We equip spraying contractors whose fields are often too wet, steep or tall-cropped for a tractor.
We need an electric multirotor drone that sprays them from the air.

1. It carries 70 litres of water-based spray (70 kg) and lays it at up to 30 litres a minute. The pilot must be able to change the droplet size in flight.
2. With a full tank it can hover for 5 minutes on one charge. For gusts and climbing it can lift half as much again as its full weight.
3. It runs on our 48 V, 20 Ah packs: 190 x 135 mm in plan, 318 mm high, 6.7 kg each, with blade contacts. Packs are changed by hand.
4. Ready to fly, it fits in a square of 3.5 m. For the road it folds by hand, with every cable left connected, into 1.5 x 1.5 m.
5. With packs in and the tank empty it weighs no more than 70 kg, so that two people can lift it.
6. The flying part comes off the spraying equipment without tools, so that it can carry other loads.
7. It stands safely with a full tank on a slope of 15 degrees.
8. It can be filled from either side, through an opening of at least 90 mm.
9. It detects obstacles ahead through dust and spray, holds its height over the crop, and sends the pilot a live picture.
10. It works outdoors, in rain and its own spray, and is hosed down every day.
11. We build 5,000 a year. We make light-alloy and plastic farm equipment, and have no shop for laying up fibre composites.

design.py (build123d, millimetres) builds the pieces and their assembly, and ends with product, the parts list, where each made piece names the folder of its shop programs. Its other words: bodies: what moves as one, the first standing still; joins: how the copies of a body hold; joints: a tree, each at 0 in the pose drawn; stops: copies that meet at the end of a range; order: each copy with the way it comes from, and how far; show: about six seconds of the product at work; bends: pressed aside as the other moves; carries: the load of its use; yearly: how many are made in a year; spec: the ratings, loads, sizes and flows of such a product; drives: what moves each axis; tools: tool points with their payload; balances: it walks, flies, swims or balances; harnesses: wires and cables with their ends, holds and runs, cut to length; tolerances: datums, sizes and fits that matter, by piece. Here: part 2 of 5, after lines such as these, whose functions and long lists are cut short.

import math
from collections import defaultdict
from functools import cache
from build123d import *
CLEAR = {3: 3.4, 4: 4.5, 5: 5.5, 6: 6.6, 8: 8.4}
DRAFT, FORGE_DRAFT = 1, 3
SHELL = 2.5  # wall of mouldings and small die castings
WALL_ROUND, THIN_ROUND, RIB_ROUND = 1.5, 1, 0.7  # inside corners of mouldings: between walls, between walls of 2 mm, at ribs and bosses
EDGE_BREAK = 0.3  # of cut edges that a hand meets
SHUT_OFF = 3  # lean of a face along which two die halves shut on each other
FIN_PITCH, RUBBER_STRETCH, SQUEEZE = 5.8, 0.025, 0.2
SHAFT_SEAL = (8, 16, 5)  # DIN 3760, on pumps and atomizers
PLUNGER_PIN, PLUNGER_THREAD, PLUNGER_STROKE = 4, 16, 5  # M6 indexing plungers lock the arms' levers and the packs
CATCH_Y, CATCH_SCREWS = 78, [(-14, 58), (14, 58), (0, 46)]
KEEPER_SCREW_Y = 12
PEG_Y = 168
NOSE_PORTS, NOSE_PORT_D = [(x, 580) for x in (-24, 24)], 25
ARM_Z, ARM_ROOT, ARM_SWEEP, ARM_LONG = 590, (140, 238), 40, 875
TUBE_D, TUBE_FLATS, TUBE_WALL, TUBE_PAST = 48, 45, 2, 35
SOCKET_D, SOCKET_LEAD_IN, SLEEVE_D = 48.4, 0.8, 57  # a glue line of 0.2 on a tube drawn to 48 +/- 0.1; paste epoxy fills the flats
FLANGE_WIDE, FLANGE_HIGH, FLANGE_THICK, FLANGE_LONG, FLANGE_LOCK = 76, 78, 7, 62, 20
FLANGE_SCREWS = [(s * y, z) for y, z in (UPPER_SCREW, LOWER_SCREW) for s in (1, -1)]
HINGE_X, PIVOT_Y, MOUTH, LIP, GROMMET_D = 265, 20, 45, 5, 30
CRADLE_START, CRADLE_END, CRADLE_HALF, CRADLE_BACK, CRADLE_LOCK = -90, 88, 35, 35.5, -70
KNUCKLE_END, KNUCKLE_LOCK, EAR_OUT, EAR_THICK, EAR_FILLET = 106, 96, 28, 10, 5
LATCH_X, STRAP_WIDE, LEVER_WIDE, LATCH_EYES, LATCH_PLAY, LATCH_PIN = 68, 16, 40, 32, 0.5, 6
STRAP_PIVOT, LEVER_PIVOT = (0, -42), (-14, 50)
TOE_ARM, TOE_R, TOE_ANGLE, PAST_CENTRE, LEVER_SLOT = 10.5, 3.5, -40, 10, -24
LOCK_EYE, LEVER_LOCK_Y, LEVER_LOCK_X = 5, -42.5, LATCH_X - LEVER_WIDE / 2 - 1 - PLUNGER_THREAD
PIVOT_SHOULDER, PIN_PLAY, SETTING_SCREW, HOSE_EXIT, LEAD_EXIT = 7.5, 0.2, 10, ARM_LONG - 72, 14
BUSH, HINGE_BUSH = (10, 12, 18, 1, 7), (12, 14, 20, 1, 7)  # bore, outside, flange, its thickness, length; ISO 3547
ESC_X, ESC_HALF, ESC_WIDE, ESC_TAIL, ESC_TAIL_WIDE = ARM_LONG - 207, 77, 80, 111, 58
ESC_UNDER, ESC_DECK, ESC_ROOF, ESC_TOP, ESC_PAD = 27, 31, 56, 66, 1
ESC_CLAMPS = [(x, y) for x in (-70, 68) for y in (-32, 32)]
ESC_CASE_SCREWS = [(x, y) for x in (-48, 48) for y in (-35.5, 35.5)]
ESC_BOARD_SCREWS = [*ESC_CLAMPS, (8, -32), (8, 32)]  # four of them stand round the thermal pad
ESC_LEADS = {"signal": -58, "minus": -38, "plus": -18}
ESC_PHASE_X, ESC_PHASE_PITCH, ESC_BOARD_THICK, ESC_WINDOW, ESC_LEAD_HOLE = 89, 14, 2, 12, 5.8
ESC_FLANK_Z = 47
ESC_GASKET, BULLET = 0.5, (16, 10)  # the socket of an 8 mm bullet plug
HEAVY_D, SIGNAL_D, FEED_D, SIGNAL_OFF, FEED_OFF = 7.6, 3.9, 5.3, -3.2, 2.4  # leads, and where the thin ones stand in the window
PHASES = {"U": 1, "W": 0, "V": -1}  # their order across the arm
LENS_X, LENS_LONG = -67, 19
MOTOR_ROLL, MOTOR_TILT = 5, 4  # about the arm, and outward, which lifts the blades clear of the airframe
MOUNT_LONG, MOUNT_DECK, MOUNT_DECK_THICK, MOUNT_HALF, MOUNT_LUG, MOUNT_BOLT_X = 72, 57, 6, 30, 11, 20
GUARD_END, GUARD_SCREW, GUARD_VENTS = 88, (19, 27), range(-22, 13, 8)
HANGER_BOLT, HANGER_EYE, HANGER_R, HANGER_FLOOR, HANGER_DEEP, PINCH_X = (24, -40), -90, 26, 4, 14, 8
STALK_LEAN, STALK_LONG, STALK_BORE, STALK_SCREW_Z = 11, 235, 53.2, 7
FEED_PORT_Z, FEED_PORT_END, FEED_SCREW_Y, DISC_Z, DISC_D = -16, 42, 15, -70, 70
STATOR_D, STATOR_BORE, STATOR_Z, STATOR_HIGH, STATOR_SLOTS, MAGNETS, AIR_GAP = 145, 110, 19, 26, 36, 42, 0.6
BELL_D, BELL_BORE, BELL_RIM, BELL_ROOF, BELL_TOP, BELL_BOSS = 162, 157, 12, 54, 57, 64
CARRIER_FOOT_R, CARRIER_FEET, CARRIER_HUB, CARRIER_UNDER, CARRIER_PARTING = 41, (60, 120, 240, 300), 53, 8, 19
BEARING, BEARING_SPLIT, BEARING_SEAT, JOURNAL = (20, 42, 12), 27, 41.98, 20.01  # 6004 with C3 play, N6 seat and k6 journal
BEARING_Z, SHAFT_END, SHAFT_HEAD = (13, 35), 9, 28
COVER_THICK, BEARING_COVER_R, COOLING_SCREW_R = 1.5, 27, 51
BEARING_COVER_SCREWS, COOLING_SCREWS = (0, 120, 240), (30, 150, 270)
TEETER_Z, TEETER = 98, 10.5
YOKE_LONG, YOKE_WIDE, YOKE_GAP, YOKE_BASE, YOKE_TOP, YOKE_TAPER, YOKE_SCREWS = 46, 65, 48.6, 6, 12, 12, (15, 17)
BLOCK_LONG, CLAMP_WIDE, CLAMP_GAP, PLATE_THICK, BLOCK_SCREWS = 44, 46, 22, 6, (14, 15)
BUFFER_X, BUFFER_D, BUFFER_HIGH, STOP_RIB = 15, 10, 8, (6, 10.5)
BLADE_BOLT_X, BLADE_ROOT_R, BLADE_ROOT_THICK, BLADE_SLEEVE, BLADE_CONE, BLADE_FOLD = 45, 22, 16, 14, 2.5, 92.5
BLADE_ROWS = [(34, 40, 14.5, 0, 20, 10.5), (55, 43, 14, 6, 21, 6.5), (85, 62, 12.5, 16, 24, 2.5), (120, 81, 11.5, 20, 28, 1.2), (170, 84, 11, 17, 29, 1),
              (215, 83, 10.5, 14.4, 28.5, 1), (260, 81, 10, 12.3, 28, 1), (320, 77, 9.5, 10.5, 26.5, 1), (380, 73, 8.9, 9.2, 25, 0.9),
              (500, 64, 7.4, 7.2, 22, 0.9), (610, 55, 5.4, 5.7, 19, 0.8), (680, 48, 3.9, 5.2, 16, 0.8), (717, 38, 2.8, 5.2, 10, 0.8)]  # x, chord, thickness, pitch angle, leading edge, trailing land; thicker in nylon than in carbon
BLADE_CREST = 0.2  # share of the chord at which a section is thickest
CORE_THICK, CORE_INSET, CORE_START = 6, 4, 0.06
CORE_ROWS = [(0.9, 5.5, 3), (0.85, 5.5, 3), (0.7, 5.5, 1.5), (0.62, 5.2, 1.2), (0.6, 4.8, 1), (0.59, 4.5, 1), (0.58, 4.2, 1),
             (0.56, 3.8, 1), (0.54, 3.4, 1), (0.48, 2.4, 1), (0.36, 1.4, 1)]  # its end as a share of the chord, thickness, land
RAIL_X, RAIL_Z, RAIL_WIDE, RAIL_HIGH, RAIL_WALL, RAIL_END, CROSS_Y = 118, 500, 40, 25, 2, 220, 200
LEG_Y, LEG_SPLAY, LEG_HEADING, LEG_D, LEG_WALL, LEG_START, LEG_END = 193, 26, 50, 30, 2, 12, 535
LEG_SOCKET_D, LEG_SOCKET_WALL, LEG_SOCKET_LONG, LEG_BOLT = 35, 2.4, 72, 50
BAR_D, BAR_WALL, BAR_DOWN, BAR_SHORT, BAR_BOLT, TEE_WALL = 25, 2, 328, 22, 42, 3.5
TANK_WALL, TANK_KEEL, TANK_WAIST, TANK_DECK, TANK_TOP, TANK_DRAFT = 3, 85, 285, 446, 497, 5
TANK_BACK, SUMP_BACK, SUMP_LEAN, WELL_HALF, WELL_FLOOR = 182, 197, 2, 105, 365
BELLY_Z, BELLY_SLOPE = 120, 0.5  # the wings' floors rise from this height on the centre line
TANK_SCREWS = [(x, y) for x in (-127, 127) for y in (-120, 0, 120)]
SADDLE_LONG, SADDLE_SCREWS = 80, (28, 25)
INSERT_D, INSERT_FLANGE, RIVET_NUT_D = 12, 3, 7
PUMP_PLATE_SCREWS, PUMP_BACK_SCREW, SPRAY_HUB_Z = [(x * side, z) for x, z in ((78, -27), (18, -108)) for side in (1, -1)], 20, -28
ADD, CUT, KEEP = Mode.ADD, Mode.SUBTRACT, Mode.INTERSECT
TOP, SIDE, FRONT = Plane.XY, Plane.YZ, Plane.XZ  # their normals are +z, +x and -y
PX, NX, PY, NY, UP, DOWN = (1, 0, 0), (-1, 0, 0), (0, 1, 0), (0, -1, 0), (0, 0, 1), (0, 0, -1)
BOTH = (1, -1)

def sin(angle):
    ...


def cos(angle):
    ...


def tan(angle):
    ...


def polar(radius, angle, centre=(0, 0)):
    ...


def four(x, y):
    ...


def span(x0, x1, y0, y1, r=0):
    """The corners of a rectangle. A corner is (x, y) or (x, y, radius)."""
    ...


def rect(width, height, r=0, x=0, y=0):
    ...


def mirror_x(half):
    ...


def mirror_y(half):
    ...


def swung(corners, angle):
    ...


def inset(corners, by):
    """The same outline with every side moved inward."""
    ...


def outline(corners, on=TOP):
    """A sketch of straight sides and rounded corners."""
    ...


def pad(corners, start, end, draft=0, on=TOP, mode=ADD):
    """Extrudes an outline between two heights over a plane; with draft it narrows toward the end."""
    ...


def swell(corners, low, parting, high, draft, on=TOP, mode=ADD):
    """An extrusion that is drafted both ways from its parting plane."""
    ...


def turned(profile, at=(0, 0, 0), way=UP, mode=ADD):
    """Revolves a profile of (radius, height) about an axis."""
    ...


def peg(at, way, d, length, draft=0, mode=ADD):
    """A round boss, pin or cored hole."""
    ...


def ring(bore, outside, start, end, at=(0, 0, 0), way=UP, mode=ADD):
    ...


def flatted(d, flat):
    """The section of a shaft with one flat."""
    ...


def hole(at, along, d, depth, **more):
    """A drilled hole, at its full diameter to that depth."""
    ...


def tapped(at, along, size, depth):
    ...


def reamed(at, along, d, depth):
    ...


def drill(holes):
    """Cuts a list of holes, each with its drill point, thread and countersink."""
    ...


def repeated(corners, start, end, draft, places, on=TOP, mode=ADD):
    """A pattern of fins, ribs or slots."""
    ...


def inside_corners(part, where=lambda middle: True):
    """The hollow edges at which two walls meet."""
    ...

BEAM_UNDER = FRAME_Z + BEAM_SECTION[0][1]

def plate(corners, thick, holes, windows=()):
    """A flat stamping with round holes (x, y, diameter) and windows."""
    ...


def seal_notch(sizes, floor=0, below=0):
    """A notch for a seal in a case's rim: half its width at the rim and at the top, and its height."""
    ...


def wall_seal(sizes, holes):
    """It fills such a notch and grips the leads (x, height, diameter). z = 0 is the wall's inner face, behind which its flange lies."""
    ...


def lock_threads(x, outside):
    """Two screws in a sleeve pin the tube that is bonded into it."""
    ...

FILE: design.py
def bore_socket(mouth, way, depth):
    r = SOCKET_D / 2
    turned([(0, 0), (r + SOCKET_LEAD_IN, 0), (r, SOCKET_LEAD_IN), (r, depth), (0, depth)], (mouth, 0, 0), way, CUT)


def lock_holes(x):
    return [hole((x, 0, s * TUBE_D / 2), (0, 0, -s), 4.2, 4) for s in BOTH]


FLANGE_SLEEVE = 60
FLANGE_LOCK_D = FLANGE_SLEEVE - 2 * (FLANGE_LOCK - 3.8 - FLANGE_THICK) * tan(FORGE_DRAFT)
FLANGE_HOLES = [*(hole((FLANGE_THICK, y, z), NX, CLEAR[6], FLANGE_THICK + 1) for y, z in FLANGE_SCREWS), *lock_threads(FLANGE_LOCK, FLANGE_LOCK_D)]


@cache
def make_root_flange(blank=False):
    w, h, r = FLANGE_WIDE / 2, FLANGE_HIGH / 2, FLANGE_SLEEVE / 2
    with BuildPart() as flange:
        pad(mirror_x([(0, 3 - h, 60), (w, -h, 10), (w - 3, 0, 60), (w, h, 10), (0, h - 3, 60)]), 0, FLANGE_THICK, FORGE_DRAFT, SIDE)
        turned([(0, 1), (r + 2.5, 1), (r + 2.5, FLANGE_THICK), (r, FLANGE_THICK, 2), (r - (FLANGE_LONG - FLANGE_THICK) * tan(FORGE_DRAFT), FLANGE_LONG, 1.2), (0, FLANGE_LONG)], way=PX)
        if blank:
            peg((0, 0, 0), PX, SOCKET_D - 3, FLANGE_LONG / 2 - 2, 5, CUT)
            peg((FLANGE_LONG, 0, 0), NX, SOCKET_D - 3, FLANGE_LONG / 2 - 2, 5, CUT)
        else:
            bore_socket(FLANGE_LONG, NX, FLANGE_LONG)
            drill(FLANGE_HOLES)
    return flange.part


def tube_section():
    """A round tube with a flat on either side."""
    with BuildSketch() as section:
        Circle(TUBE_D / 2)
        Rectangle(TUBE_FLATS, TUBE_D + 2, mode=KEEP)
        with BuildSketch(mode=CUT):
            Circle(TUBE_D / 2 - TUBE_WALL)
            Rectangle(TUBE_FLATS - 2 * TUBE_WALL, TUBE_D, mode=KEEP)
    return section.sketch


def arm_tube(length, holes):
    with BuildPart() as tube:
        extrude(SIDE * tube_section(), length)
        drill(holes)
    return tube.part


INNER_START, OUTER_START = 0.5, HINGE_X + MOUTH
INNER_LONG, OUTER_LONG = HINGE_X - MOUTH - INNER_START, ARM_LONG + TUBE_PAST - OUTER_START
INNER_TUBE_HOLES = [*lock_holes(FLANGE_LOCK - INNER_START), *lock_holes(HINGE_X + CRADLE_LOCK - INNER_START)]
OUTER_TUBE_HOLES = [
    *lock_holes(KNUCKLE_LOCK - MOUTH),
    *(hole((ESC_X + x - OUTER_START, 0, TUBE_D / 2), DOWN, LEAD_EXIT, 7) for x in ESC_LEADS.values()),
    hole((HOSE_EXIT - OUTER_START, 0, -TUBE_D / 2), UP, NOSE_PORT_D, 10),  # for a rear arm's hose, and a front arm's drain
    # one cross hole for each way that the motor is rolled
    *(hole((ARM_LONG - OUTER_START + s * MOUNT_BOLT_X, *polar(25, s * MOTOR_ROLL)), (0, *polar(-1, s * MOTOR_ROLL)), 5.2, 50) for s in BOTH)]


@cache
def make_inner_tube():
    return arm_tube(INNER_LONG, INNER_TUBE_HOLES)


@cache
def make_outer_tube():
    return arm_tube(OUTER_LONG, OUTER_TUBE_HOLES)


CHEEK_GAP = EAR_OUT + HINGE_BUSH[3] + 0.1
LUGS = [(LATCH_X + s * (STRAP_WIDE / 2 + LATCH_PLAY), LATCH_X + s * LATCH_EYES / 2) for s in BOTH]
CRADLE_CHANNEL = [(-42, 23.5, 22.5), *((x, SLEEVE_D / 2, r) for x, r in ((-24, 10), (22, 10), (48, 24), (CRADLE_END + 0.5, 24)))]  # x, half width, corner
CRADLE_RIM = [(-100, 40), (12, 40), (22, 24, 12), (44, 3, 12), (CRADLE_END - 0.04, 3), (CRADLE_END, 0), (CRADLE_END - 45 * tan(SHUT_OFF), -45), (-100, -45)]


def cradle_holes(hand):
    return [*(reamed((0, hand * PIVOT_Y, s * (CRADLE_HALF + 1)), (0, 0, -s), HINGE_BUSH[1], 9) for s in BOTH),
            hole((CRADLE_END, hand * STRAP_PIVOT[0], STRAP_PIVOT[1]), NX, LATCH_PIN + PIN_PLAY, LEVER_WIDE + 1), *lock_threads(CRADLE_LOCK, SLEEVE_D),
            tapped((LEVER_LOCK_X, hand * LEVER_LOCK_Y, 0), PX, 6, PLUNGER_THREAD + 2)]


@cache
def make_left_cradle(blank=False):
    """The fixed hinge half: a socket for the inner tube, two cheeks for the pivot and a seat for the knuckle."""
    def section(x, half, back, front, r_back, r_front):
        slope = tan(DRAFT)
        return outline(mirror_y([(-back, half - back * slope, r_back), (0, half), (front, half - front * slope, r_front)]), SIDE.offset(x))

    ramp = TOE_ANGLE - PAST_CENTRE
    touch = polar(TOE_ARM * cos(PAST_CENTRE) + TOE_R, ramp, LEVER_PIVOT)
    with BuildPart() as cradle:
        loft([section(-64, 29.6, 29.6, 29.6, 28.5, 28.5), section(-43, 30.6, 30.2, 30.4, 28, 27), section(-30, CRADLE_HALF, CRADLE_BACK, 39, 16, 4), section(22, CRADLE_HALF, CRADLE_BACK, 39, 16, 4),
              section(48, CRADLE_HALF, CRADLE_BACK, 35, 30, 6), section(CRADLE_END + 2, CRADLE_HALF, CRADLE_BACK, 35, 30, 6)], ruled=True)
        pad(CRADLE_RIM, -50, 50, mode=KEEP)
        peg((CRADLE_START, 0, 0), PX, SLEEVE_D, 40)
        for x in (LEVER_LOCK_X - 0.15, LEVER_LOCK_X + PLUNGER_THREAD - LOCK_EYE):  # two eyes for the plunger
            pad(span(x, x + LOCK_EYE, -6.3, 6.3, 1), CRADLE_BACK - 3, 6 - LEVER_LOCK_Y, DRAFT, FRONT)
        for x0, x1 in LUGS:
            with BuildPart():  # ramps for the lever's toes above, eyes for the strap's pin below
                pad([polar(-11, ramp + 90, touch), (*polar(3.2, ramp + 90, touch), 0.8), (0, 42.6), (7, 41, 2), (7, 33, 1), (0, 32)], x0, x1, on=SIDE)
                pad([(-12, -31), (-7, -49, 5), (0, -49.5), (7, -49, 5), (7, -33, 1), (0, -32)], x0, x1, on=SIDE)
                swell(span(x0, x1, -60, 60), -15, 0, 15, DRAFT, FRONT, KEEP)
        with BuildPart(mode=CUT):
            loft([outline(mirror_y([(-half, half - 0.2, r), (45, half + 0.8)]), SIDE.offset(x)) for x, half, r in CRADLE_CHANNEL], ruled=True)
            pad([(LIP - MOUTH + 0.6, -35), (100, -35), (100, 50), (LIP - MOUTH - 0.9, 50)], -50, 50, mode=KEEP)
        peg((-MOUTH - 2, 0, 0), PX, GROMMET_D + 0.2, 10, DRAFT, CUT)
        if blank:
            peg((CRADLE_START, 0, 0), PX, SOCKET_D - 0.6, -CRADLE_START - MOUTH, DRAFT, CUT)
        else:
            bore_socket(CRADLE_START, PX, -CRADLE_START - MOUTH)
            pad(rect(40, 2 * CHEEK_GAP, 5), -8, -50, on=FRONT, mode=CUT)  # seats of the bushes' flanges
            drill(cradle_holes(1))
    return cradle.part


@cache
def make_right_cradle(blank=False):
    with BuildPart() as cradle:
        add(make_left_cradle(blank))
        mirror(about=Plane.XZ, mode=Mode.REPLACE)
    return cradle.part


EAR_OUTLINE = [(-13, 36, 11), (36, 22, 20), (54, 8, 4), (54, -5, 4), (36, -11.5, 12), (20, -10, 20), (-13, 11, 11)]
KNUCKLE_HOLES = [*(tapped((0, PIVOT_Y, s * EAR_OUT), (0, 0, -s), 10, EAR_THICK + 3.5) for s in BOTH), *lock_threads(KNUCKLE_LOCK, 2 * EAR_OUT)]
KNUCKLE_DRILLED = KNUCKLE_END - MOUTH + LIP + 2


@cache
def make_knuckle(blank=False):
    """The swinging hinge half; its two ears carry the rotor's lift, and the cables pass between them."""
    start, gap = MOUTH - LIP, EAR_OUT - EAR_THICK
    with BuildPart() as knuckle:
        peg((start - 1, 0, 0), PX, SLEEVE_D, KNUCKLE_END)
        swell(span(start, KNUCKLE_END, -40, 40), -EAR_OUT, 0, EAR_OUT, FORGE_DRAFT, mode=KEEP)
        high = EAR_OUT + (1 if blank else 0)
        swell(EAR_OUTLINE, -high, 0, high, FORGE_DRAFT)
        if not blank:
            pad(span(-60, start, -gap, gap, EAR_FILLET), -50, 50, on=FRONT, mode=CUT)
            peg((KNUCKLE_END, 0, 0), NX, GROMMET_D, KNUCKLE_DRILLED, mode=CUT)
            bore_socket(KNUCKLE_END, NX, KNUCKLE_END - MOUTH)
            drill(KNUCKLE_HOLES)
    return knuckle.part


STRAP_OUTLINE = [(-6.5, -35.6, 6), (-6.5, -43, 5), (-3, -56.2, 2.5), (2.4, -54.8, 2), (4, -49, 2), (17, -47, 16), (38.5, -20, 26), (38.5, 22, 26), (12, 56.5, 22), (-20.5, 56.5, 6),
                 (-20.5, 43.5, 6), (8, 44, 14), (SLEEVE_D / 2 + 1, 17, 18), (SLEEVE_D / 2 + 1, -16, 18), (12, -35.6, 10)]
STRAP_HOLES = [*(hole((STRAP_WIDE / 2, y, z), NX, LATCH_PIN, STRAP_WIDE + 1) for y, z in (STRAP_PIVOT, LEVER_PIVOT)),
               tapped((0, SLEEVE_D / 2 + SETTING_SCREW, 0), NY, 8, SETTING_SCREW + 2)]


@cache
def make_clamp_strap(blank=False):
    """It shuts round the knuckle, and its screw is set to press that into the cradle with 600 N; its heel stops it when open."""
    with BuildPart() as strap:
        swell(STRAP_OUTLINE, -STRAP_WIDE / 2, 0, STRAP_WIDE / 2, FORGE_DRAFT, SIDE)
        if not blank:
            drill(STRAP_HOLES)
    return strap.part


LEVER_SECTION = [*((LEVER_PIVOT[0] + y, LEVER_PIVOT[1] + z, r) for y, z, r in
                   swung([(2, -6, 2), (TOE_ARM + TOE_R, -2.8, TOE_R), (TOE_ARM + TOE_R, 2.8, TOE_R), (-1.5, 6.9, 5)], TOE_ANGLE)),
                 (-30, 55, 14), (-50, 26, 24), (-48, -10, 14), (-53, -20, 2), (-49, -22, 2), (-42.5, -9, 2), (-CRADLE_BACK, -3, 2), (-CRADLE_BACK, 3, 2),
                 (-43, 9, 4), (-43.5, 24, 20), (-28, 43.5, 8)]
LEVER_HOLES = [hole((LEVER_WIDE / 2, *at), NX, d, LEVER_WIDE + 1) for at, d in ((LEVER_PIVOT, LATCH_PIN + PIN_PLAY), ((LEVER_LOCK_Y, 0), PLUNGER_PIN + 1))]


@cache
def make_latch_lever():
    """Its two toes climb the cradle's ramps, draw the strap tight and stop past centre; a plunger then pins it to the cradle."""
    with BuildPart() as lever:
        pad(LEVER_SECTION, -LEVER_WIDE / 2, LEVER_WIDE / 2, on=SIDE)
        pad(rect(STRAP_WIDE + 2 * LATCH_PLAY, 40, 0, 0, LEVER_PIVOT[1]), -LEVER_SLOT, -5, on=FRONT, mode=CUT)
        drill(LEVER_HOLES)
    return lever.part


# ---------------------------------------------------------------- speed controller

ESC_BODY = rect(2 * ESC_HALF, ESC_WIDE, 6)
ESC_PLAN = mirror_y([(-ESC_HALF, ESC_WIDE / 2, 6), (ESC_HALF, ESC_WIDE / 2, 6), (ESC_HALF, ESC_TAIL_WIDE / 2, 2), (ESC_TAIL, ESC_TAIL_WIDE / 2, 4)])


def round_bosses(edge, floor, half):
    """The corners of a long side that gives way to the case's two bosses."""
    return [(x + dx, y, 1) for x, _ in ESC_CASE_SCREWS[::2] for dx, y in ((-half, edge), (-half, floor), (half, floor), (half, edge))]


ESC_BOARD_OUTLINE = mirror_y([(-74, 36.5, 2), *round_bosses(36.5, 31.5, 5), (74, 36.5, 2), (74, 24, 2), (99, 24, 2)])
ESC_GASKET_OPENING = mirror_y([(-74, 37, 3), *round_bosses(37, 32, 4), (74, 37, 3), (74, 26, 2), (ESC_TAIL - 7, 26, 1)])
ESC_GASKET_HOLES, ESC_LIFT = [(x, y, 3) for x, y in ESC_CASE_SCREWS], ESC_GASKET * (1 - SQUEEZE)
ESC_BOARD_Z, ESC_CLAMP_Z, SADDLE_TOP, SADDLE_EAR = ESC_DECK + ESC_PAD, 1, -1, 4
ESC_BASE_HOLES = [*(tapped((x, y, ESC_CLAMP_Z), UP, 4, 10) for x, y in ESC_CLAMPS), *(hole((x, y, ESC_DECK), DOWN, CLEAR[3], 5) for x, y in ESC_CASE_SCREWS),
                  *(tapped((x, y, ESC_BOARD_Z), DOWN, 3, 7.5) for x, y in ESC_BOARD_SCREWS)]
ESC_FLANK = ESC_WIDE / 2 - (ESC_FLANK_Z - 3.8 - ESC_DECK) * tan(2)
ESC_CASE_HOLES = [*(tapped((x, y, ESC_DECK), UP, 3, 8) for x, y in ESC_CASE_SCREWS),
                  *(tapped((x, s * ESC_FLANK, ESC_FLANK_Z), (0, -s, 0), 4, 7.2) for x, _ in ESC_CASE_SCREWS[::2] for s in BOTH)]
LEAD_WELL = span(ESC_LEADS["signal"] - 8, ESC_LEADS["plus"] + 8, -8, 8, 6)


@cache
def make_controller_base(blank=False):
    """It sits astride the tube and leads the board's heat to the tube and the finned case."""
    with BuildPart() as base:
        pad(ESC_PLAN, ESC_DECK, ESC_UNDER, 3)
        skirt = span(-73, 100, -28, 28, 4)
        pad(skirt, ESC_UNDER, 4, 1.5)
        pad(inset(skirt, 3), 4, ESC_UNDER, 1.5, mode=CUT)
        for x, y in ESC_CLAMPS:
            pad(span(x - 4.5, x + 4.5, y * 0.8, y * 1.14, 3.5), ESC_UNDER, ESC_CLAMP_Z, DRAFT)
        for x, y in ESC_BOARD_SCREWS[len(ESC_CLAMPS):]:
            pad(span(x - 3.5, x + 3.5, y * 0.8, y * 1.11, 3), ESC_UNDER, ESC_UNDER - 7, DRAFT)
        peg((-90, 0, 0), PX, TUBE_D, 200, mode=CUT)
        for x, y in ESC_BOARD_SCREWS:
            peg((x, y, ESC_DECK), UP, 7, ESC_PAD, 10)
        pad(LEAD_WELL, ESC_UNDER, ESC_DECK, 3, mode=CUT)
        if not blank:
            drill(ESC_BASE_HOLES)
    return base.part


ESC_TAIL_PLAN, ESC_TAIL_ROOF = span(60, ESC_TAIL, -ESC_TAIL_WIDE / 2, ESC_TAIL_WIDE / 2, 4), 54
TAIL_MOUTH, PHASE_Z = (23.5, 22.5, 16), ESC_BOARD_Z + ESC_BOARD_THICK + BULLET[1] / 2


@cache
def make_controller_case(blank=False):
    with BuildPart() as case:
        pad(ESC_BODY, ESC_DECK, ESC_ROOF, 2)
        pad(ESC_TAIL_PLAN, ESC_DECK, ESC_TAIL_ROOF, 2)
        repeated(span(-54, 72, -1.2, 1.2, 1), ESC_ROOF - 0.5, ESC_TOP, 2, [(0, FIN_PITCH * k, 0) for k in range(-6, 7)])
        with BuildPart(mode=CUT):
            pad(inset(ESC_BODY, 2), ESC_DECK, ESC_ROOF - 2, 2)
            pad(inset(ESC_TAIL_PLAN, 2), ESC_DECK, ESC_TAIL_ROOF - 2, 2)
            for x, y in ESC_CASE_SCREWS:
                pad(span(x - 3.2, x + 3.2, y * 0.91, y * 1.3, 3), ESC_DECK, ESC_ROOF, -DRAFT, mode=CUT)
                pad(span(x - 3.7, x + 3.7, y * 0.77, y * 1.3, 2), ESC_FLANK_Z - 4, ESC_ROOF, -DRAFT, mode=CUT)
        pad(seal_notch(TAIL_MOUTH, ESC_DECK), ESC_TAIL - 5, ESC_TAIL + 1, on=SIDE, mode=CUT)
        pad(rect(9, 50, 3, LENS_X), ESC_ROOF - 2.5, ESC_ROOF, 3, mode=CUT)  # the lamp's window
        if not blank:
            drill(ESC_CASE_HOLES)
    return case.part


@cache
def make_controller_gasket():
    """Its silicone conducts heat, and passes the base's on to the fins"""
    return plate(ESC_PLAN, ESC_GASKET, ESC_GASKET_HOLES, [ESC_GASKET_OPENING])

@cache
def make_phase_seal():
    return wall_seal(TAIL_MOUTH, [(side * ESC_PHASE_PITCH, PHASE_Z - ESC_DECK - ESC_LIFT, BULLET[1]) for side in PHASES.values()])


def make_lead_potting(feed):
    """Resin that is poured round the leads, through the board's window."""
    signal = ESC_LEADS["signal"]
    with BuildPart() as resin:
        pad(LEAD_WELL, ESC_UNDER, ESC_DECK, 3)
        for x, d in [(ESC_LEADS["plus"], HEAVY_D), (ESC_LEADS["minus"], HEAVY_D), (signal + SIGNAL_OFF, SIGNAL_D), (signal + FEED_OFF, FEED_D)][:3 + feed]:
            peg((x, 0, ESC_UNDER), UP, d + 0.1, ESC_DECK - ESC_UNDER, mode=CUT)
    return resin.part


@cache
def make_lamp_lens():
    shape = rect(LENS_LONG - 1.5, ESC_WIDE - 2, 5)
    with BuildPart() as lens:
        pad(shape, 0, ESC_TOP - ESC_ROOF, 4)
        fillet(lens.faces().sort_by(Axis.Z)[-1].edges(), 3)
        pad(inset(shape, 2), 0, ESC_TOP - ESC_ROOF - 2, 5, mode=CUT)
        fillet(inside_corners(lens.part), THIN_ROUND)
    return lens.part


@cache
def make_controller_board():
    return plate(ESC_BOARD_OUTLINE, ESC_BOARD_THICK, [*((x, y, 3.2) for x, y in ESC_BOARD_SCREWS),
                                                      *((x, 0, ESC_WINDOW if lead == "signal" else ESC_LEAD_HOLE) for lead, x in ESC_LEADS.items())])


@cache
def make_controller_saddle():
    """The lower half of the controller's clamp, with the fin that hangs beneath it."""
    with BuildPart() as saddle:
        peg((-80, 0, 0), PX, TUBE_D + 2 * SHELL, 190)
        pad(span(-77, 106, -40, 40), SADDLE_TOP, -40, DRAFT, mode=KEEP)
        for x, y in ESC_CLAMPS:
            pad(span(x - 6, x + 6, y * 0.6, y * 1.18, 3), SADDLE_TOP, SADDLE_TOP - SADDLE_EAR, DRAFT)
            peg((x, y, SADDLE_TOP), DOWN, 4.7, SADDLE_EAR, DRAFT, CUT)
        for sizes in (((24, 3.4), (8, 2.4)), ((3, 18), (2.2, 7))):
            loft([outline(rect(*size, 0.8, 92), TOP.offset(z)) for size, z in zip(sizes, (-22, -66))], ruled=True)
        fillet(inside_corners(saddle.part, lambda p: p.Z < -40), THIN_ROUND)  # between the fin's blades
        fillet(inside_corners(saddle.part), THIN_ROUND)  # the roots of fin and ears
        peg((-90, 0, 0), PX, TUBE_D, 210, mode=CUT)
    return saddle.part


# ---------------------------------------------------------------- motor mount, guard and atomizer

MOUNT_SECTION = mirror_x([(MOUNT_LUG, -50, 2), (MOUNT_LUG, -27.5, 1), (MOUNT_HALF, -12, 14), (MOUNT_HALF, 10, 14), (24, 24, 10), (24, MOUNT_DECK - MOUNT_DECK_THICK, 3),
                          (43, MOUNT_DECK - MOUNT_DECK_THICK, 2), (43, MOUNT_DECK, 2)])
MOUNT_VOID = mirror_x([(9, 28, 6), (20, 35, 3), (20, MOUNT_DECK - MOUNT_DECK_THICK + 1, 3)])
MOUNT_SLIT = 2
MOTOR_FEET = [polar(CARRIER_FOOT_R, a) for a in CARRIER_FEET]
MOUNT_HOLES = [
    *(hole((x, y, MOUNT_DECK), DOWN, CLEAR[6], MOUNT_DECK_THICK + 1) for x, y in MOTOR_FEET),
    hole((MOUNT_BOLT_X, MOUNT_HALF, 0), NY, 5.2, 2 * MOUNT_HALF + 1),
    *(hole((s * HANGER_BOLT[0], MOUNT_LUG, HANGER_BOLT[1]), NY, CLEAR[5], 2 * MOUNT_LUG + 1) for s in BOTH),
    *(hole((s * PINCH_X, MOUNT_LUG, HANGER_BOLT[1]), NY, CLEAR[5], MOUNT_LUG - 0.9) for s in BOTH),
    *(tapped((s * PINCH_X, -MOUNT_LUG, HANGER_BOLT[1]), PY, 5, MOUNT_LUG + 2) for s in BOTH),
    *(tapped((end * MOUNT_LONG / 2, s * GUARD_SCREW[0], GUARD_SCREW[1]), (-end, 0, 0), 4, 13) for end in BOTH for s in BOTH)]


@cache
def make_motor_mount():
    """A slit collar with a deck; turned end for end it rolls the motor the other way."""
    with BuildPart() as mount:
        pad(MOUNT_SECTION, -MOUNT_LONG / 2, MOUNT_LONG / 2, on=SIDE)
        pad(MOUNT_VOID, -MOUNT_LONG / 2, MOUNT_LONG / 2, on=SIDE, mode=CUT)
        peg((-MOUNT_LONG / 2, 0, 0), PX, TUBE_D, MOUNT_LONG, mode=CUT)
        pad(rect(MOUNT_LONG, MOUNT_SLIT), 0, -60, mode=CUT)
        drill(MOUNT_HOLES)
    return mount.part


GUARD_OUTLINE, GUARD_DEEP = mirror_x([(27, -40, 12), (34, 0, 40), (32, 42, 10)]), GUARD_END - MOUNT_LONG / 2


@cache
def make_end_guard():
    with BuildPart() as guard:
        pad(GUARD_OUTLINE, 0, GUARD_DEEP, 3, SIDE)
        fillet(guard.faces().sort_by(Axis.X)[-1].edges(), 6)
        with BuildPart(mode=CUT) as room:
            pad(inset(GUARD_OUTLINE, SHELL), 0, GUARD_DEEP - SHELL, 3, SIDE)
            fillet(room.faces().sort_by(Axis.X)[-1].edges(), 3.5)
            for side in BOTH:
                peg((0, side * GUARD_SCREW[0], GUARD_SCREW[1]), PX, 12, GUARD_DEEP, -0.6, CUT)
        for side in BOTH:
            peg((3, side * GUARD_SCREW[0], GUARD_SCREW[1]), PX, 8, GUARD_DEEP, -0.6, CUT)
            peg((0, side * GUARD_SCREW[0], GUARD_SCREW[1]), PX, CLEAR[4], 3, mode=CUT)
        repeated(rect(30, 3.5, 1.5), GUARD_DEEP, GUARD_DEEP - SHELL, 3, [(0, 0, z) for z in GUARD_VENTS], SIDE, CUT)
    return guard.part


HANGER_OUTLINE = mirror_x([(HANGER_R, HANGER_EYE - HANGER_R, HANGER_R - 0.2), (HANGER_R, -70, 30), (34, -50, 20), (34, -28.5, 4)])


@cache
def make_hanger_cheek():
    """Two of them hold a stalk under each rear motor, and are a bumper under each front one; y = 0 lies on the mount."""
    with BuildPart() as cheek:
        pad(HANGER_OUTLINE, 0, HANGER_DEEP, DRAFT, FRONT)
        with BuildPart(mode=CUT):
            pad(inset(HANGER_OUTLINE, 3), HANGER_DEEP, HANGER_FLOOR, DRAFT, FRONT)
            for z in (-54, -70):
                pad(rect(80, 2.4, 0, 0, z), 0, HANGER_DEEP - 2, DRAFT, FRONT, CUT)
        for x, z, d in (*((s * HANGER_BOLT[0], HANGER_BOLT[1], 5.7) for s in BOTH), *((s * PINCH_X, HANGER_BOLT[1], 10) for s in BOTH), (0, HANGER_EYE, 8.6)):
            peg((x, 0, z), NY, d, HANGER_FLOOR, DRAFT, CUT)
    return cheek.part


STALK_EYE = mirror_x([(13, -33), (24, -8, 20), (22, 23, 19)])
STALK_ROOM = [(0, -31.5), (15.4, -32.6, 4), (20.1, -39, 6), (21.5, -130, 100), (26, -170, 100), (STALK_BORE / 2, -STALK_LONG), (0, -STALK_LONG)]
STALK_CABLE_Z = -80
STALK_HOLES = [hole((-24, 0, STALK_CABLE_Z), PX, 12, 7), *(hole((0, s * 30, STALK_SCREW_Z - STALK_LONG), (0, -s, 0), 3.2, 5) for s in BOTH)]


@cache
def make_atomizer_stalk(blank=False):
    with BuildPart() as stalk:
        swell(STALK_EYE, -MOUNT_LUG, 0, MOUNT_LUG, DRAFT, FRONT)
        for side in BOTH:
            with BuildPart(mode=CUT):
                pad(inset(STALK_EYE, 3.5), side * MOUNT_LUG, side * 1.8, DRAFT, FRONT)
                peg((0, 0, 0), (0, -side, 0), BLADE_SLEEVE + 7, MOUNT_LUG + 1, DRAFT, CUT)
            peg((0, side * MOUNT_LUG, 0), (0, -side, 0), BLADE_SLEEVE + 0.4, MOUNT_LUG, DRAFT / 2, CUT)
        turned([(0, -28), (17, -29.5, 6), (23, -38, 9), (24.5, -130, 100), (29, -170, 100), (STALK_BORE / 2 + 3, -STALK_LONG), (0, -STALK_LONG)])
        fillet(inside_corners(stalk.part, lambda p: abs(p.Y) < 2), WALL_ROUND)
        turned(STALK_ROOM, mode=CUT)
        peg((0, 0, -STALK_LONG), UP, STALK_BORE + 2 * SOCKET_LEAD_IN, 2, 45, CUT)
        if not blank:
            drill(STALK_HOLES)
    return stalk.part


FEED_BORE, SHROUD_Z = [(7.5, -7.5), (8.8, -65)], -2
MOTOR_NOSE, FEED_STOCK = 38, 0.4  # the atomizer motor's face, and the stock on the seats of motor and seal
SHROUD_NOTCH = mirror_x([(6.7, FEED_PORT_Z - 7.3, 6.4), (8, 0)])
FEED_HOLES = [hole((0, 0, -SHAFT_SEAL[2]), DOWN, SHAFT_SEAL[0] + 0.6, 4), *(hole((0, s * FEED_SCREW_Y, 0), DOWN, CLEAR[3], 4) for s in BOTH),
              *(tapped((0, s * 27, STALK_SCREW_Z), (0, -s, 0), 3, 8.5) for s in BOTH)]


@cache
def make_feed_head(blank=False):
    """It carries the motor, and leads the liquid from its side port down round the shaft onto the disc. Through its metal the liquid cools the motor."""
    r, (_, seal, deep) = STALK_BORE / 2, SHAFT_SEAL
    with BuildPart() as head:
        turned([(0, -65), (10.5, -65), (11.2, -3), (r - 0.3, -3), (r - 0.3, SHROUD_Z, 0.4), (r + 2.95, SHROUD_Z), (r + 3, 0),
                (r - 0.3, 0, THIN_ROUND), (r - 0.5, 12), (r - 4.2, 12), (r - 4.4, 0, THIN_ROUND), (0, 0)])
        pad(mirror_x([(6.9, FEED_PORT_Z - 7, 6.6), (7.3, -1)]), 0, -23, on=SIDE)
        fillet(inside_corners(head.part, lambda p: p.Z < -4), WALL_ROUND)
        fillet(inside_corners(head.part), THIN_ROUND)
        turned([(0, FEED_BORE[0][1]), (*FEED_BORE[0], WALL_ROUND), FEED_BORE[1], (0, FEED_BORE[1][1])], mode=CUT)
        if blank:
            peg((0, 0, 0), UP, MOTOR_NOSE, FEED_STOCK, 45)
            turned([(0, 0), (seal / 2 - FEED_STOCK, 0), (seal / 2 - 2 * FEED_STOCK, -deep, THIN_ROUND), (0, -deep)], (0, 0, FEED_STOCK), mode=CUT)
        else:
            turned([(0, 0), (seal / 2 + LEAD_IN, 0), (seal / 2, -LEAD_IN), (seal / 2, -deep), (0, -deep)], mode=CUT)
        peg((-22, 0, FEED_PORT_Z), NX, 13, FEED_PORT_END - 22, DRAFT / 2)
        pad(span(-20.5, -11.5, -4.4, 4.4, 1.5), FEED_STOCK, -8.5, 3, mode=CUT)
        fillet(inside_corners(head.part, lambda p: -21 < p.X < -11), THIN_ROUND)
        peg((-FEED_PORT_END, 0, FEED_PORT_Z), PX, 9, FEED_PORT_END - 4, 2 * DRAFT, CUT)
        for side in BOTH:
            pad(span(-3, 3, side * 19.5, side * 24, 1), 0, 11.5, DRAFT)
        if not blank:
            drill(FEED_HOLES)
    return head.part


@cache
def make_atomizer_shroud():
    """The splash cover over the disc; its notch passes the port."""
    r = STALK_BORE / 2
    with BuildPart() as shroud:
        turned([(r + 0.1, SHROUD_Z), (21, -36, 30), (19, -62), (21.5, -62), (23.5, -36, 30), (r + 2.85, SHROUD_Z - 1.5), (r + 2.9, SHROUD_Z)])
        pad(SHROUD_NOTCH, -15, -35, on=SIDE, mode=CUT)
    return shroud.part


DISC_HUB, DISC_SEAT = 8, (7, 2.5)  # the seat's diameter and flat


@cache
def make_spray_disc():
    """Ribs fling the liquid to the rim. That takes flow x speed x radius squared: 0.3 N m for 15 litres a minute at 9300 rpm, or for 8.7 at 16000 rpm."""
    with BuildPart() as disc:
        turned([(0, 0), (DISC_D / 2, 0), (DISC_D / 2 - 0.05, -2), (6.6, -2.4, 1), (6.2, -DISC_HUB), (0, -DISC_HUB)])
        extrude(Rot(0, 0, 180) * flatted(DISC_SEAT[0] + 0.1, DISC_SEAT[1] + 0.05), -DISC_HUB, mode=CUT)
        with BuildPart(mode=Mode.PRIVATE) as rib:
            pad(span(14, DISC_D / 2 - 1, -0.7, 0.7), -0.5, 4.5, DRAFT)
        with PolarLocations(0, 24):
            add(rib.part)
    return disc.part


# ---------------------------------------------------------------- motor

CARRIER_TOP = BEARING_Z[1] + BEARING[2]
COOLING_Z, LEAD_IN = 11, 0.5
SOLE = TOP.rotated((0, -MOTOR_TILT, 0))  # the mount's deck, as the motor sees it
CARRIER_HOLES = [*(tapped(SOLE.from_local_coords(at), SOLE.z_dir, 6, 12) for at in MOTOR_FEET),
                 *(tapped((*polar(BEARING_COVER_R, a), CARRIER_UNDER), UP, 3, 8) for a in BEARING_COVER_SCREWS),
                 *(tapped((*polar(COOLING_SCREW_R, a), COOLING_Z), UP, 3, 8) for a in COOLING_SCREWS)]


@cache
def make_stator_carrier(blank=False):
    """A hub for both bearings, six spokes and the ring on which the stator is bonded"""
    seat, mid, top = STATOR_BORE / 2, CARRIER_PARTING, STATOR_Z + STATOR_HIGH
    with BuildPart() as carrier:
        turned([(20.6, CARRIER_UNDER), (CARRIER_HUB / 2 - 0.3, CARRIER_UNDER), (CARRIER_HUB / 2, mid), (CARRIER_HUB / 2 - 0.7, CARRIER_TOP), (20.6, CARRIER_TOP),
                (20.2, BEARING_Z[1] + 0.4), (18.5, BEARING_Z[1] + 0.4), (18.8, BEARING_Z[0] + BEARING[2] - 0.4), (20.2, BEARING_Z[0] + BEARING[2] - 0.4)])
        turned([(seat - 3, COOLING_Z), (seat + 2.2, COOLING_Z), (seat + 2.5, mid), (seat + 0.8, mid), (seat + 0.3, top), (seat - 2.7, top), (seat - 3.3, mid)])
        for angle in range(0, 360, 60):
            swell(swung(span(24, seat - 1.5, -2.2, 2.2), angle), COOLING_Z + 1, mid, top - 5, 1.5)
        for x, y in MOTOR_FEET:
            turned([(0, -3), (6, -3), (6.5, mid), (6.4, mid + 3, 2), (0, mid + 3)], (x, y, 0))
            peg((x - 0.3, y, -3), UP, 4.3, 16, 3, CUT)
        split(bisect_by=SOLE)
        for radius, angles, under in ((BEARING_COVER_R, BEARING_COVER_SCREWS, CARRIER_UNDER), (COOLING_SCREW_R, COOLING_SCREWS, COOLING_Z)):
            for angle in angles:
                turned([(0, under), (3.3, under), (3.6, mid), (3.5, mid + 4, 1.5), (0, mid + 4)], (*polar(radius, angle), 0))
        if not blank:
            r, low, high = BEARING_SEAT / 2, BEARING_Z[0] + BEARING[2], BEARING_Z[1]
            turned([(0, CARRIER_UNDER), (r + LEAD_IN, CARRIER_UNDER), (r, CARRIER_UNDER + LEAD_IN), (r, low), (0, low)], mode=CUT)
            turned([(0, CARRIER_TOP), (r + LEAD_IN, CARRIER_TOP), (r, CARRIER_TOP - LEAD_IN), (r, high), (0, high)], mode=CUT)
            turned([(seat - 0.02, STATOR_Z), (seat + 5, STATOR_Z), (seat + 5, top), (seat - 0.02 - LEAD_IN, top), (seat - 0.02, top - LEAD_IN)], mode=CUT)
            drill(CARRIER_HOLES)
    return carrier.part


BELL_VENTS = [polar(52, a) for a in range(30, 360, 60)]
BELL_HOLES = [*(tapped((x, y, BELL_BOSS), DOWN, 6, 16) for x, y in four(*YOKE_SCREWS)), *(hole((x, y, BELL_TOP), DOWN, 6, 6) for x, y in BELL_VENTS)]
BELL_TOP_FACE = [(33, BELL_TOP, 1.5), (32, BELL_BOSS, 1.5)]
BELL_HUB = [(13, CARRIER_TOP), (15, CARRIER_TOP + 3, 1), (29, CARRIER_TOP + 3, 2), (32, BELL_ROOF, 2)]
MAGNET_TOP = 48
FAN_VANES, FAN_UNDER, FAN_SLOT, FAN_CUTTER, FAN_PLUNGE = 12, 50.5, 4, 50, 7.5
FAN_SLOT_Z, FAN_CUTTER_AT = BELL_ROOF - FAN_SLOT - 0.5, (BELL_D + FAN_CUTTER) / 2 - FAN_PLUNGE


@cache
def make_motor_bell(blank=False):
    """Vanes under its roof draw 7 litres of air a second through the windings and throw it out of the slots below the top edge."""
    r, bore, shaft = BELL_D / 2, BELL_BORE / 2, BEARING[0] / 2
    ledge = [(bore - 3.5, BELL_ROOF, 2), (bore - 3, MAGNET_TOP)]
    with BuildPart() as bell:
        if blank:
            turned([(0, CARRIER_TOP), *BELL_HUB, *ledge, (bore - 0.8, BELL_RIM), (r + 3.4, BELL_RIM), (r + 1, BELL_TOP, 1), *BELL_TOP_FACE, (0, BELL_BOSS)])
        else:
            turned([(shaft, CARRIER_TOP), *BELL_HUB, *ledge, (bore, MAGNET_TOP), (bore, BELL_RIM + LEAD_IN), (bore + LEAD_IN, BELL_RIM), (r - EDGE_BREAK, BELL_RIM),
                    (r, BELL_RIM + EDGE_BREAK), (r, BELL_TOP - 2), (r - 2, BELL_TOP), *BELL_TOP_FACE, (shaft, BELL_BOSS)])
        with BuildPart(mode=Mode.PRIVATE) as vane:
            pad(span(30, bore - 1.5, -2, 2), BELL_ROOF + 0.5, FAN_UNDER, 7)
        with PolarLocations(0, FAN_VANES, 180 / FAN_VANES):
            add(vane.part)
        if not blank:
            with Locations((0, 0, FAN_SLOT_Z + FAN_SLOT / 2)), PolarLocations(FAN_CUTTER_AT, FAN_VANES):
                Cylinder(FAN_CUTTER / 2, FAN_SLOT, mode=CUT)
            drill(BELL_HOLES)
    return bell.part


CLIP_GROOVE = (19, 1.3)  # DIN 471 for a 20 mm shaft
SHAFT_FIT, SHAFT_HEAD_THICK, SHAFT_HOLLOW = 0.05, 3, hole((0, 0, SHAFT_END), UP, 12, 50)
SHAFT_PROFILE = [(BEARING[0] / 2 - LEAD_IN, SHAFT_END), (JOURNAL / 2, SHAFT_END + LEAD_IN), (JOURNAL / 2, CARRIER_TOP), ((BEARING[0] + SHAFT_FIT) / 2, CARRIER_TOP + 1),
                 ((BEARING[0] + SHAFT_FIT) / 2, BELL_BOSS), (SHAFT_HEAD / 2 - 0.03, BELL_BOSS), (SHAFT_HEAD / 2 - 0.03, BELL_BOSS + SHAFT_HEAD_THICK)]


@cache
def make_motor_shaft():
    """Its head takes the lift and centres the yoke"""
    with BuildPart() as shaft:
        turned([(0, SHAFT_END), *SHAFT_PROFILE, (0, BELL_BOSS + SHAFT_HEAD_THICK)])
        for z in (BEARING_Z[0], BELL_BOSS):  # the circlip's groove, and a relief under the head
            ring(CLIP_GROOVE[0], 24, z - CLIP_GROOVE[1], z, mode=CUT)
        drill([SHAFT_HOLLOW])
    return shaft.part


BEARING_COVER_D = 64
BEARING_COVER_HOLES = [(*polar(BEARING_COVER_R, a), CLEAR[3]) for a in BEARING_COVER_SCREWS]
COOLING_SLOT, COOLING_SLOTS = 5, [(polar(62, a), polar(73, a)) for a in range(-150, 151, 10)]
PHASE_R, PHASE_PITCH = 65, 10
PHASE_WINDOW = rect(16, 34, 4, -PHASE_R - 1)


@cache
def make_bearing_cover():
    with BuildPart() as cover:
        peg((0, 0, 0), UP, BEARING_COVER_D, COVER_THICK)
        with Locations(*((x, y, COVER_THICK) for x, y, _ in BEARING_COVER_HOLES)):
            Hole(CLEAR[3] / 2)
    return cover.part


COOLING_OPENING = [p for a in COOLING_SCREWS for p in (*(polar(r, a + turn) + (2,) for r, turn in ((50.5, -10), (46, -4), (46, 4), (50.5, 10))),
                                                        *(polar(51.5, a + turn) + (40,) for turn in (30, 50, 70, 90)))]


@cache
def make_cooling_cover():
    with BuildPart() as cover:
        with BuildSketch():
            Circle(BELL_D / 2)
            for a, b in COOLING_SLOTS:
                SlotCenterPoint(((a[0] + b[0]) / 2, (a[1] + b[1]) / 2), b, COOLING_SLOT, mode=CUT)
            with Locations(*(polar(COOLING_SCREW_R, a) for a in COOLING_SCREWS)):
                Circle(CLEAR[3] / 2, mode=CUT)
        extrude(amount=COVER_THICK)
        pad(COOLING_OPENING, 0, COVER_THICK, mode=CUT)
        pad(PHASE_WINDOW, 0, COVER_THICK, mode=CUT)
    return cover.part


# ---------------------------------------------------------------- propeller

YOKE_UNDER = BELL_BOSS - TEETER_Z
YOKE_DECK, STOP_REACH = YOKE_UNDER + YOKE_BASE, 20.2
STOP_TOP = -(CLAMP_GAP / 2 + PLATE_THICK) / cos(TEETER) - STOP_REACH * tan(TEETER)  # the lower plate meets a buffer at 8 degrees, and then two ribs
YOKE_SECTION = mirror_x([(YOKE_WIDE / 2, YOKE_UNDER, 2), (YOKE_WIDE / 2, YOKE_TOP, 2), (YOKE_GAP / 2, YOKE_TOP, 2), (YOKE_GAP / 2, YOKE_DECK, 1.5),
                         (STOP_RIB[1], YOKE_DECK, 0.8), (STOP_RIB[1], STOP_TOP, 0.5), (STOP_RIB[0], STOP_TOP, 0.5), (STOP_RIB[0], YOKE_DECK, 0.8)])
YOKE_HOLES = [*(hole((x, y, YOKE_UNDER), UP, CLEAR[6], YOKE_BASE + 1) for x, y in four(*YOKE_SCREWS)), reamed((0, YOKE_WIDE / 2, 0), NY, BUSH[0], YOKE_WIDE + 1)]


@cache
def make_teeter_yoke():
    """The blade clamp rocks between its cheeks, so that unequal lift and gyroscopic moments stay off the motor and the arm."""
    narrow = YOKE_LONG / 2 - (YOKE_TOP - YOKE_UNDER) * tan(YOKE_TAPER)
    with BuildPart() as yoke:
        pad(YOKE_SECTION, -YOKE_LONG / 2, YOKE_LONG / 2, on=SIDE)
        pad(mirror_x([(YOKE_LONG / 2, YOKE_UNDER), (narrow, YOKE_TOP)]), -40, 40, on=FRONT, mode=KEEP)
        peg((0, 0, YOKE_UNDER), UP, SHAFT_HEAD, SHAFT_HEAD_THICK + 0.2, mode=CUT)
        drill(YOKE_HOLES)
    return yoke.part


BLOCK_HOLES = [reamed((0, CLAMP_WIDE / 2, 0), NY, BUSH[1], CLAMP_WIDE + 1), *(tapped((x, y, CLAMP_GAP / 2), DOWN, 5, CLAMP_GAP + 2) for x, y in four(*BLOCK_SCREWS))]


@cache
def make_teeter_block():
    with BuildPart() as block:
        pad(rect(CLAMP_WIDE, CLAMP_GAP, 1), -BLOCK_LONG / 2, BLOCK_LONG / 2, on=SIDE)
        drill(BLOCK_HOLES)
    return block.part


CLAMP_OUTLINE = mirror_x([(24, -CLAMP_WIDE / 2, 60), (BLADE_BOLT_X + 17, -15, 14), (BLADE_BOLT_X + 17, 15, 14), (24, CLAMP_WIDE / 2, 60)])
CLAMP_HOLES = [*(hole((s * BLADE_BOLT_X, 0, PLATE_THICK), DOWN, 8.1, PLATE_THICK + 1) for s in BOTH),
               *(hole((x, y, PLATE_THICK), DOWN, CLEAR[5], PLATE_THICK + 1, countersink=11.2) for x, y in four(*BLOCK_SCREWS))]


@cache
def make_clamp_plate(blank=False):
    with BuildPart() as clamp:
        swell(CLAMP_OUTLINE, 0, PLATE_THICK / 2, PLATE_THICK, 7)
        if not blank:
            drill(CLAMP_HOLES)
    return clamp.part


def blade_points(row, hand, core=None):
    """A cambered section, from the trailing edge over the back to the leading edge and home along the face. The core lies on the same camber line.
    Its thick nose and thin tail keep the mass near the line of lift, so that the blade neither twists up nor flutters."""
    x, chord, thick, pitch, lead, land = row
    rise, camber, points = max(x - BLADE_ROWS[1][0], 0) * tan(BLADE_CONE), 0.3 * thick * (1 - land / thick) ** 2, []
    start, end, thick, land = (CORE_START, *core) if core else (0, 1, thick, land)
    for k in range(-8, 9):
        u = (1 - cos(180 * k / 8)) / 2
        half = u ** 0.5 * ((thick / BLADE_CREST ** 0.5 - land) * ((1 - u) / (1 - BLADE_CREST)) ** 2 + land) / 2
        share = start + (end - start) * u
        along = lead - share * chord
        points.append((x, hand * along * cos(pitch), rise + along * sin(pitch) + 4 * camber * share * (1 - share) - math.copysign(half, k)))
    return points


def aerofoil(hand, core=False):
    with BuildPart() as wing:
        for row, inner in zip(BLADE_ROWS, CORE_ROWS if core else [None] * len(BLADE_ROWS)):
            with BuildSketch(SIDE.offset(row[0])):
                with BuildLine():
                    points = [p[1:] for p in blade_points(row, hand, inner)]
                    Spline(*points)
                    Line(points[-1], points[0])
                make_face()
        loft(ruled=core)
    return wing.part


def blade_eye():
    for side in BOTH:
        peg((0, 0, side * BLADE_ROOT_THICK / 2), (0, 0, -side), BLADE_SLEEVE + 0.35, BLADE_ROOT_THICK / 2, 0.55, CUT)


def blade_root(core=False, eye=True):
    r, (wall, thick) = BLADE_ROOT_R, (CORE_INSET, CORE_THICK) if core else (0, BLADE_ROOT_THICK)
    with BuildPart() as root:
        swell(mirror_y([(wall + 1 - r, r - wall, r - wall - 3), (BLADE_ROWS[0][0] + 4 - wall / 2, r - wall, 1)]), -thick / 2, 0, thick / 2, DRAFT)
        if eye:
            blade_eye()
    return root.part


def blade_core(hand):
    """The first of two shots, so that no wall is thick enough to leave voids"""
    with BuildPart() as core:
        add([aerofoil(hand, core=True), blade_root(core=True)])
    return core.part


def blade(hand):
    """It is moulded over its core, and hangs on its sleeve by the eye."""
    with BuildPart() as wing:
        add([aerofoil(hand), blade_root(eye=False)])
        add([aerofoil(hand, core=True), blade_root(core=True, eye=False)], mode=CUT)
        blade_eye()
    return wing.part


@cache
def make_anticlockwise_blade_core():
    return blade_core(1)


@cache
def make_clockwise_blade_core():
    return blade_core(-1)


@cache
def make_anticlockwise_blade():
    return blade(1)


@cache
def make_clockwise_blade():
    return blade(-1)


# ---------------------------------------------------------------- top frame and legs

def leg_frame(side, end):
    """Origin where the leg's axis meets the rail, z down the leg, x toward the crossbar."""
    down = Vector(side * sin(LEG_SPLAY) * cos(LEG_HEADING), end * sin(LEG_SPLAY) * sin(LEG_HEADING), -cos(LEG_SPLAY))
    bar = Vector(0, -end, 0)
    return Plane((side * RAIL_X, end * LEG_Y, RAIL_Z), bar - down * bar.dot(down), down).location


BAR_AT = (leg_frame(1, 1) * Pos(0, 0, BAR_DOWN)).position
BAR_SKEW = math.degrees(math.asin(sin(LEG_SPLAY) * sin(LEG_HEADING)))
BAR_WAY = (cos(BAR_SKEW), 0, -sin(BAR_SKEW))
BAR_HALF = BAR_AT.Y - BAR_SHORT
RAIL_SECTION = span(-RAIL_WIDE / 2, RAIL_WIDE / 2, 0, RAIL_HIGH, 2.5)
KEEPER_Z = 9
RAIL_HOLES = [*(hole((x - RAIL_X, y, RAIL_HIGH), DOWN, 10, 3, countersink=10 + 2 * EDGE_BREAK) for x, y in TANK_SCREWS if x > 0),
              *(hole((x - RAIL_X, y, 0), UP, 6, 3) for x, y in TANK_SCREWS if x > 0),
              *(hole((0, s * PEG_Y, RAIL_HIGH), DOWN, 10, 3) for s in BOTH),
              *(hole((RAIL_WIDE / 2, s * CATCH_Y + t * KEEPER_SCREW_Y, KEEPER_Z), NX, RIVET_NUT_D, 4, countersink=RIVET_NUT_D + 1) for s in BOTH for t in BOTH)]
CROSS_HALF = RAIL_X - RAIL_WIDE / 2


def box_tube(half, on):
    with BuildPart() as tube:
        pad(RAIL_SECTION, -half, half, on=on)
        pad(inset(RAIL_SECTION, RAIL_WALL), -half, half, on=on, mode=CUT)
    return tube.part


@cache
def make_top_rail():
    with BuildPart() as rail:
        add(box_tube(RAIL_END, FRONT))
        chamfer(rail.faces().filter_by(Axis.Y).edges(), EDGE_BREAK)
        drill(RAIL_HOLES)
    return rail.part


@cache
def make_cross_tube():
    return box_tube(CROSS_HALF, SIDE)


PEG_HIGH = BEAM_UNDER - RAIL_Z - RAIL_HIGH
PEG_PROFILE = [(4.9, -3), (4.9, 0), (10, 0), (10, PEG_HIGH), (5, PEG_HIGH), (5, PEG_HIGH + 5), (3, PEG_HIGH + 10)]


@cache
def make_locating_peg():
    """The platform stands on four of them"""
    with BuildPart() as post:
        turned([(0, PEG_PROFILE[0][1]), *PEG_PROFILE, (0, PEG_PROFILE[-1][1])])
    return post.part


def cross_hole(z, d):
    return hole((0, d / 2, z), NY, CLEAR[4], d + 1)


LEG_SOCKET_HOLES = [cross_hole(LEG_BOLT, LEG_SOCKET_D)]
LEG_HOLES = [cross_hole(LEG_BOLT, LEG_D), cross_hole(BAR_DOWN, LEG_D)]
BAR_HOLES = [cross_hole(s * (BAR_AT.Y - BAR_BOLT), BAR_D) for s in BOTH]


def socket_cut(hand):
    """The rail's underside as the leg socket sees it."""
    return (leg_frame(hand, 1).inverse() * Pos(hand * RAIL_X, LEG_Y, RAIL_Z - 1)).position


def leg_socket(hand):
    with BuildPart() as socket:
        ring(LEG_SOCKET_D - 2 * LEG_SOCKET_WALL, LEG_SOCKET_D, -20, LEG_SOCKET_LONG)
        split(bisect_by=Plane((0, 0, 0), z_dir=socket_cut(hand)))
        drill(LEG_SOCKET_HOLES)
    return socket.part


@cache
def make_left_leg_socket():
    return leg_socket(1)


@cache
def make_right_leg_socket():
    return leg_socket(-1)


@cache
def make_leg():
    with BuildPart() as leg:
        ring(LEG_D - 2 * LEG_WALL, LEG_D, LEG_START, LEG_END)
        drill(LEG_HOLES)
    return leg.part


FOOT_R = 19.5
FOOT_BALL = (RAIL_Z - FOOT_R) / cos(LEG_SPLAY) - LEG_END


@cache
def make_foot():
    """A round-ended rubber ferrule; z = 0 is the leg's end."""
    bore = LEG_D * (1 - RUBBER_STRETCH) / 2
    with BuildPart() as foot:
        with Locations((0, 0, FOOT_BALL)):
            Sphere(FOOT_R, arc_size1=0, align=None)
        peg((0, 0, FOOT_BALL), DOWN, 2 * FOOT_R, 34, 2.5)
        turned([(0, -40), (bore, -40), (bore, 0), (11, 0), (9, 11, 7), (0, 11)], mode=CUT)
    return foot.part


@cache
def make_crossbar():
    with BuildPart() as bar:
        ring(BAR_D - 2 * BAR_WALL, BAR_D, -BAR_HALF, BAR_HALF)
        drill(BAR_HOLES)
    return bar.part


TEE_BOLTS, TEE_SEAT, TEE_GAP = [(0, 0), (BAR_BOLT * BAR_WAY[0], BAR_BOLT * BAR_WAY[2])], 19, 0.5

def tee_half(hand):
    """One half of the joint between a leg (along z) and a crossbar."""
    tip = [(x, z) for x, z in swung([(56, -20), (56, 20)], -BAR_SKEW)]
    with BuildPart() as tee:
        peg((0, 0, -34), UP, LEG_D + 2 * TEE_WALL, 62)
        peg((0, 0, 0), BAR_WAY, BAR_D + 2 * TEE_WALL, 60)
        for x, z in TEE_BOLTS:
            peg((x, hand * TEE_SEAT, z), (0, -hand, 0), 10, 8, -3)
        pad([(-25, -30), (20, -30), *tip, (25, 24), (-25, 24)], -hand * TEE_GAP, -hand * 25, DRAFT, FRONT, KEEP)
        peg((0, 0, -40), UP, LEG_D, 80, mode=CUT)
        peg((0, 0, 0), BAR_WAY, BAR_D, 70, mode=CUT)
        for x, z in TEE_BOLTS:
            peg((x, 10 * hand, z), (0, hand, 0), 4.8, 10, DRAFT, CUT)
    return tee.part


@cache
def make_left_tee_half():
    return tee_half(1)


@cache
def make_right_tee_half():
    return tee_half(-1)


BELLY_ANGLE = math.degrees(math.atan(BELLY_SLOPE))
SADDLE_FACE = (BELLY_Z + BELLY_SLOPE * BAR_AT.X - BAR_AT.Z) * cos(BELLY_ANGLE) - INSERT_FLANGE
TANK_MOUNT_SECTION = mirror_x([(16.5, -16.5, 11), (16.5, SADDLE_FACE - 3, 2), (38, SADDLE_FACE - 3, 1), (38, SADDLE_FACE, 1)])
TANK_MOUNT_BORE = BAR_D + 0.2
TANK_MOUNT_HOLES = [hole((x, y, SADDLE_FACE), DOWN, 5, 4) for x, y in four(*SADDLE_SCREWS)]


def tank_mount_frame(side):
    return Rot(0, 0, 90 - 90 * side) * Pos(BAR_AT.X, 0, BAR_AT.Z) * Rot(0, -BELLY_ANGLE, 0)


@cache
def make_lower_tank_mount():
    """It rides on the crossbar and carries a wing of the tank"""
    with BuildPart() as mount:
        pad(TANK_MOUNT_SECTION, -SADDLE_LONG / 2, SADDLE_LONG / 2, on=FRONT)
        peg((0, -SADDLE_LONG / 2, 0), PY, TANK_MOUNT_BORE, SADDLE_LONG, mode=CUT)
        drill(TANK_MOUNT_HOLES)
    return mount.part


# ---------------------------------------------------------------- tank

SUMP = Pos(0, SUMP_BACK, TANK_WAIST) * Rot(-SUMP_LEAN, 0, 0)


def point(frame, *xyz):
    return [round(v, 9) for v in (frame * Pos(*xyz)).position]


def toward(frame, way):
    return list(Axis((0, 0, 0), way).located(frame).direction * Vector(way).length)


TANK_INSERTS = [*((5, Location(), (x, y, TANK_TOP), UP) for x, y in TANK_SCREWS), *((5, SUMP, (x, 0, z), PY) for x, z in PUMP_PLATE_SCREWS),
                *((4, tank_mount_frame(s), (x, y, SADDLE_FACE + INSERT_FLANGE), DOWN) for s in BOTH for x, y in four(*SADDLE_SCREWS))]
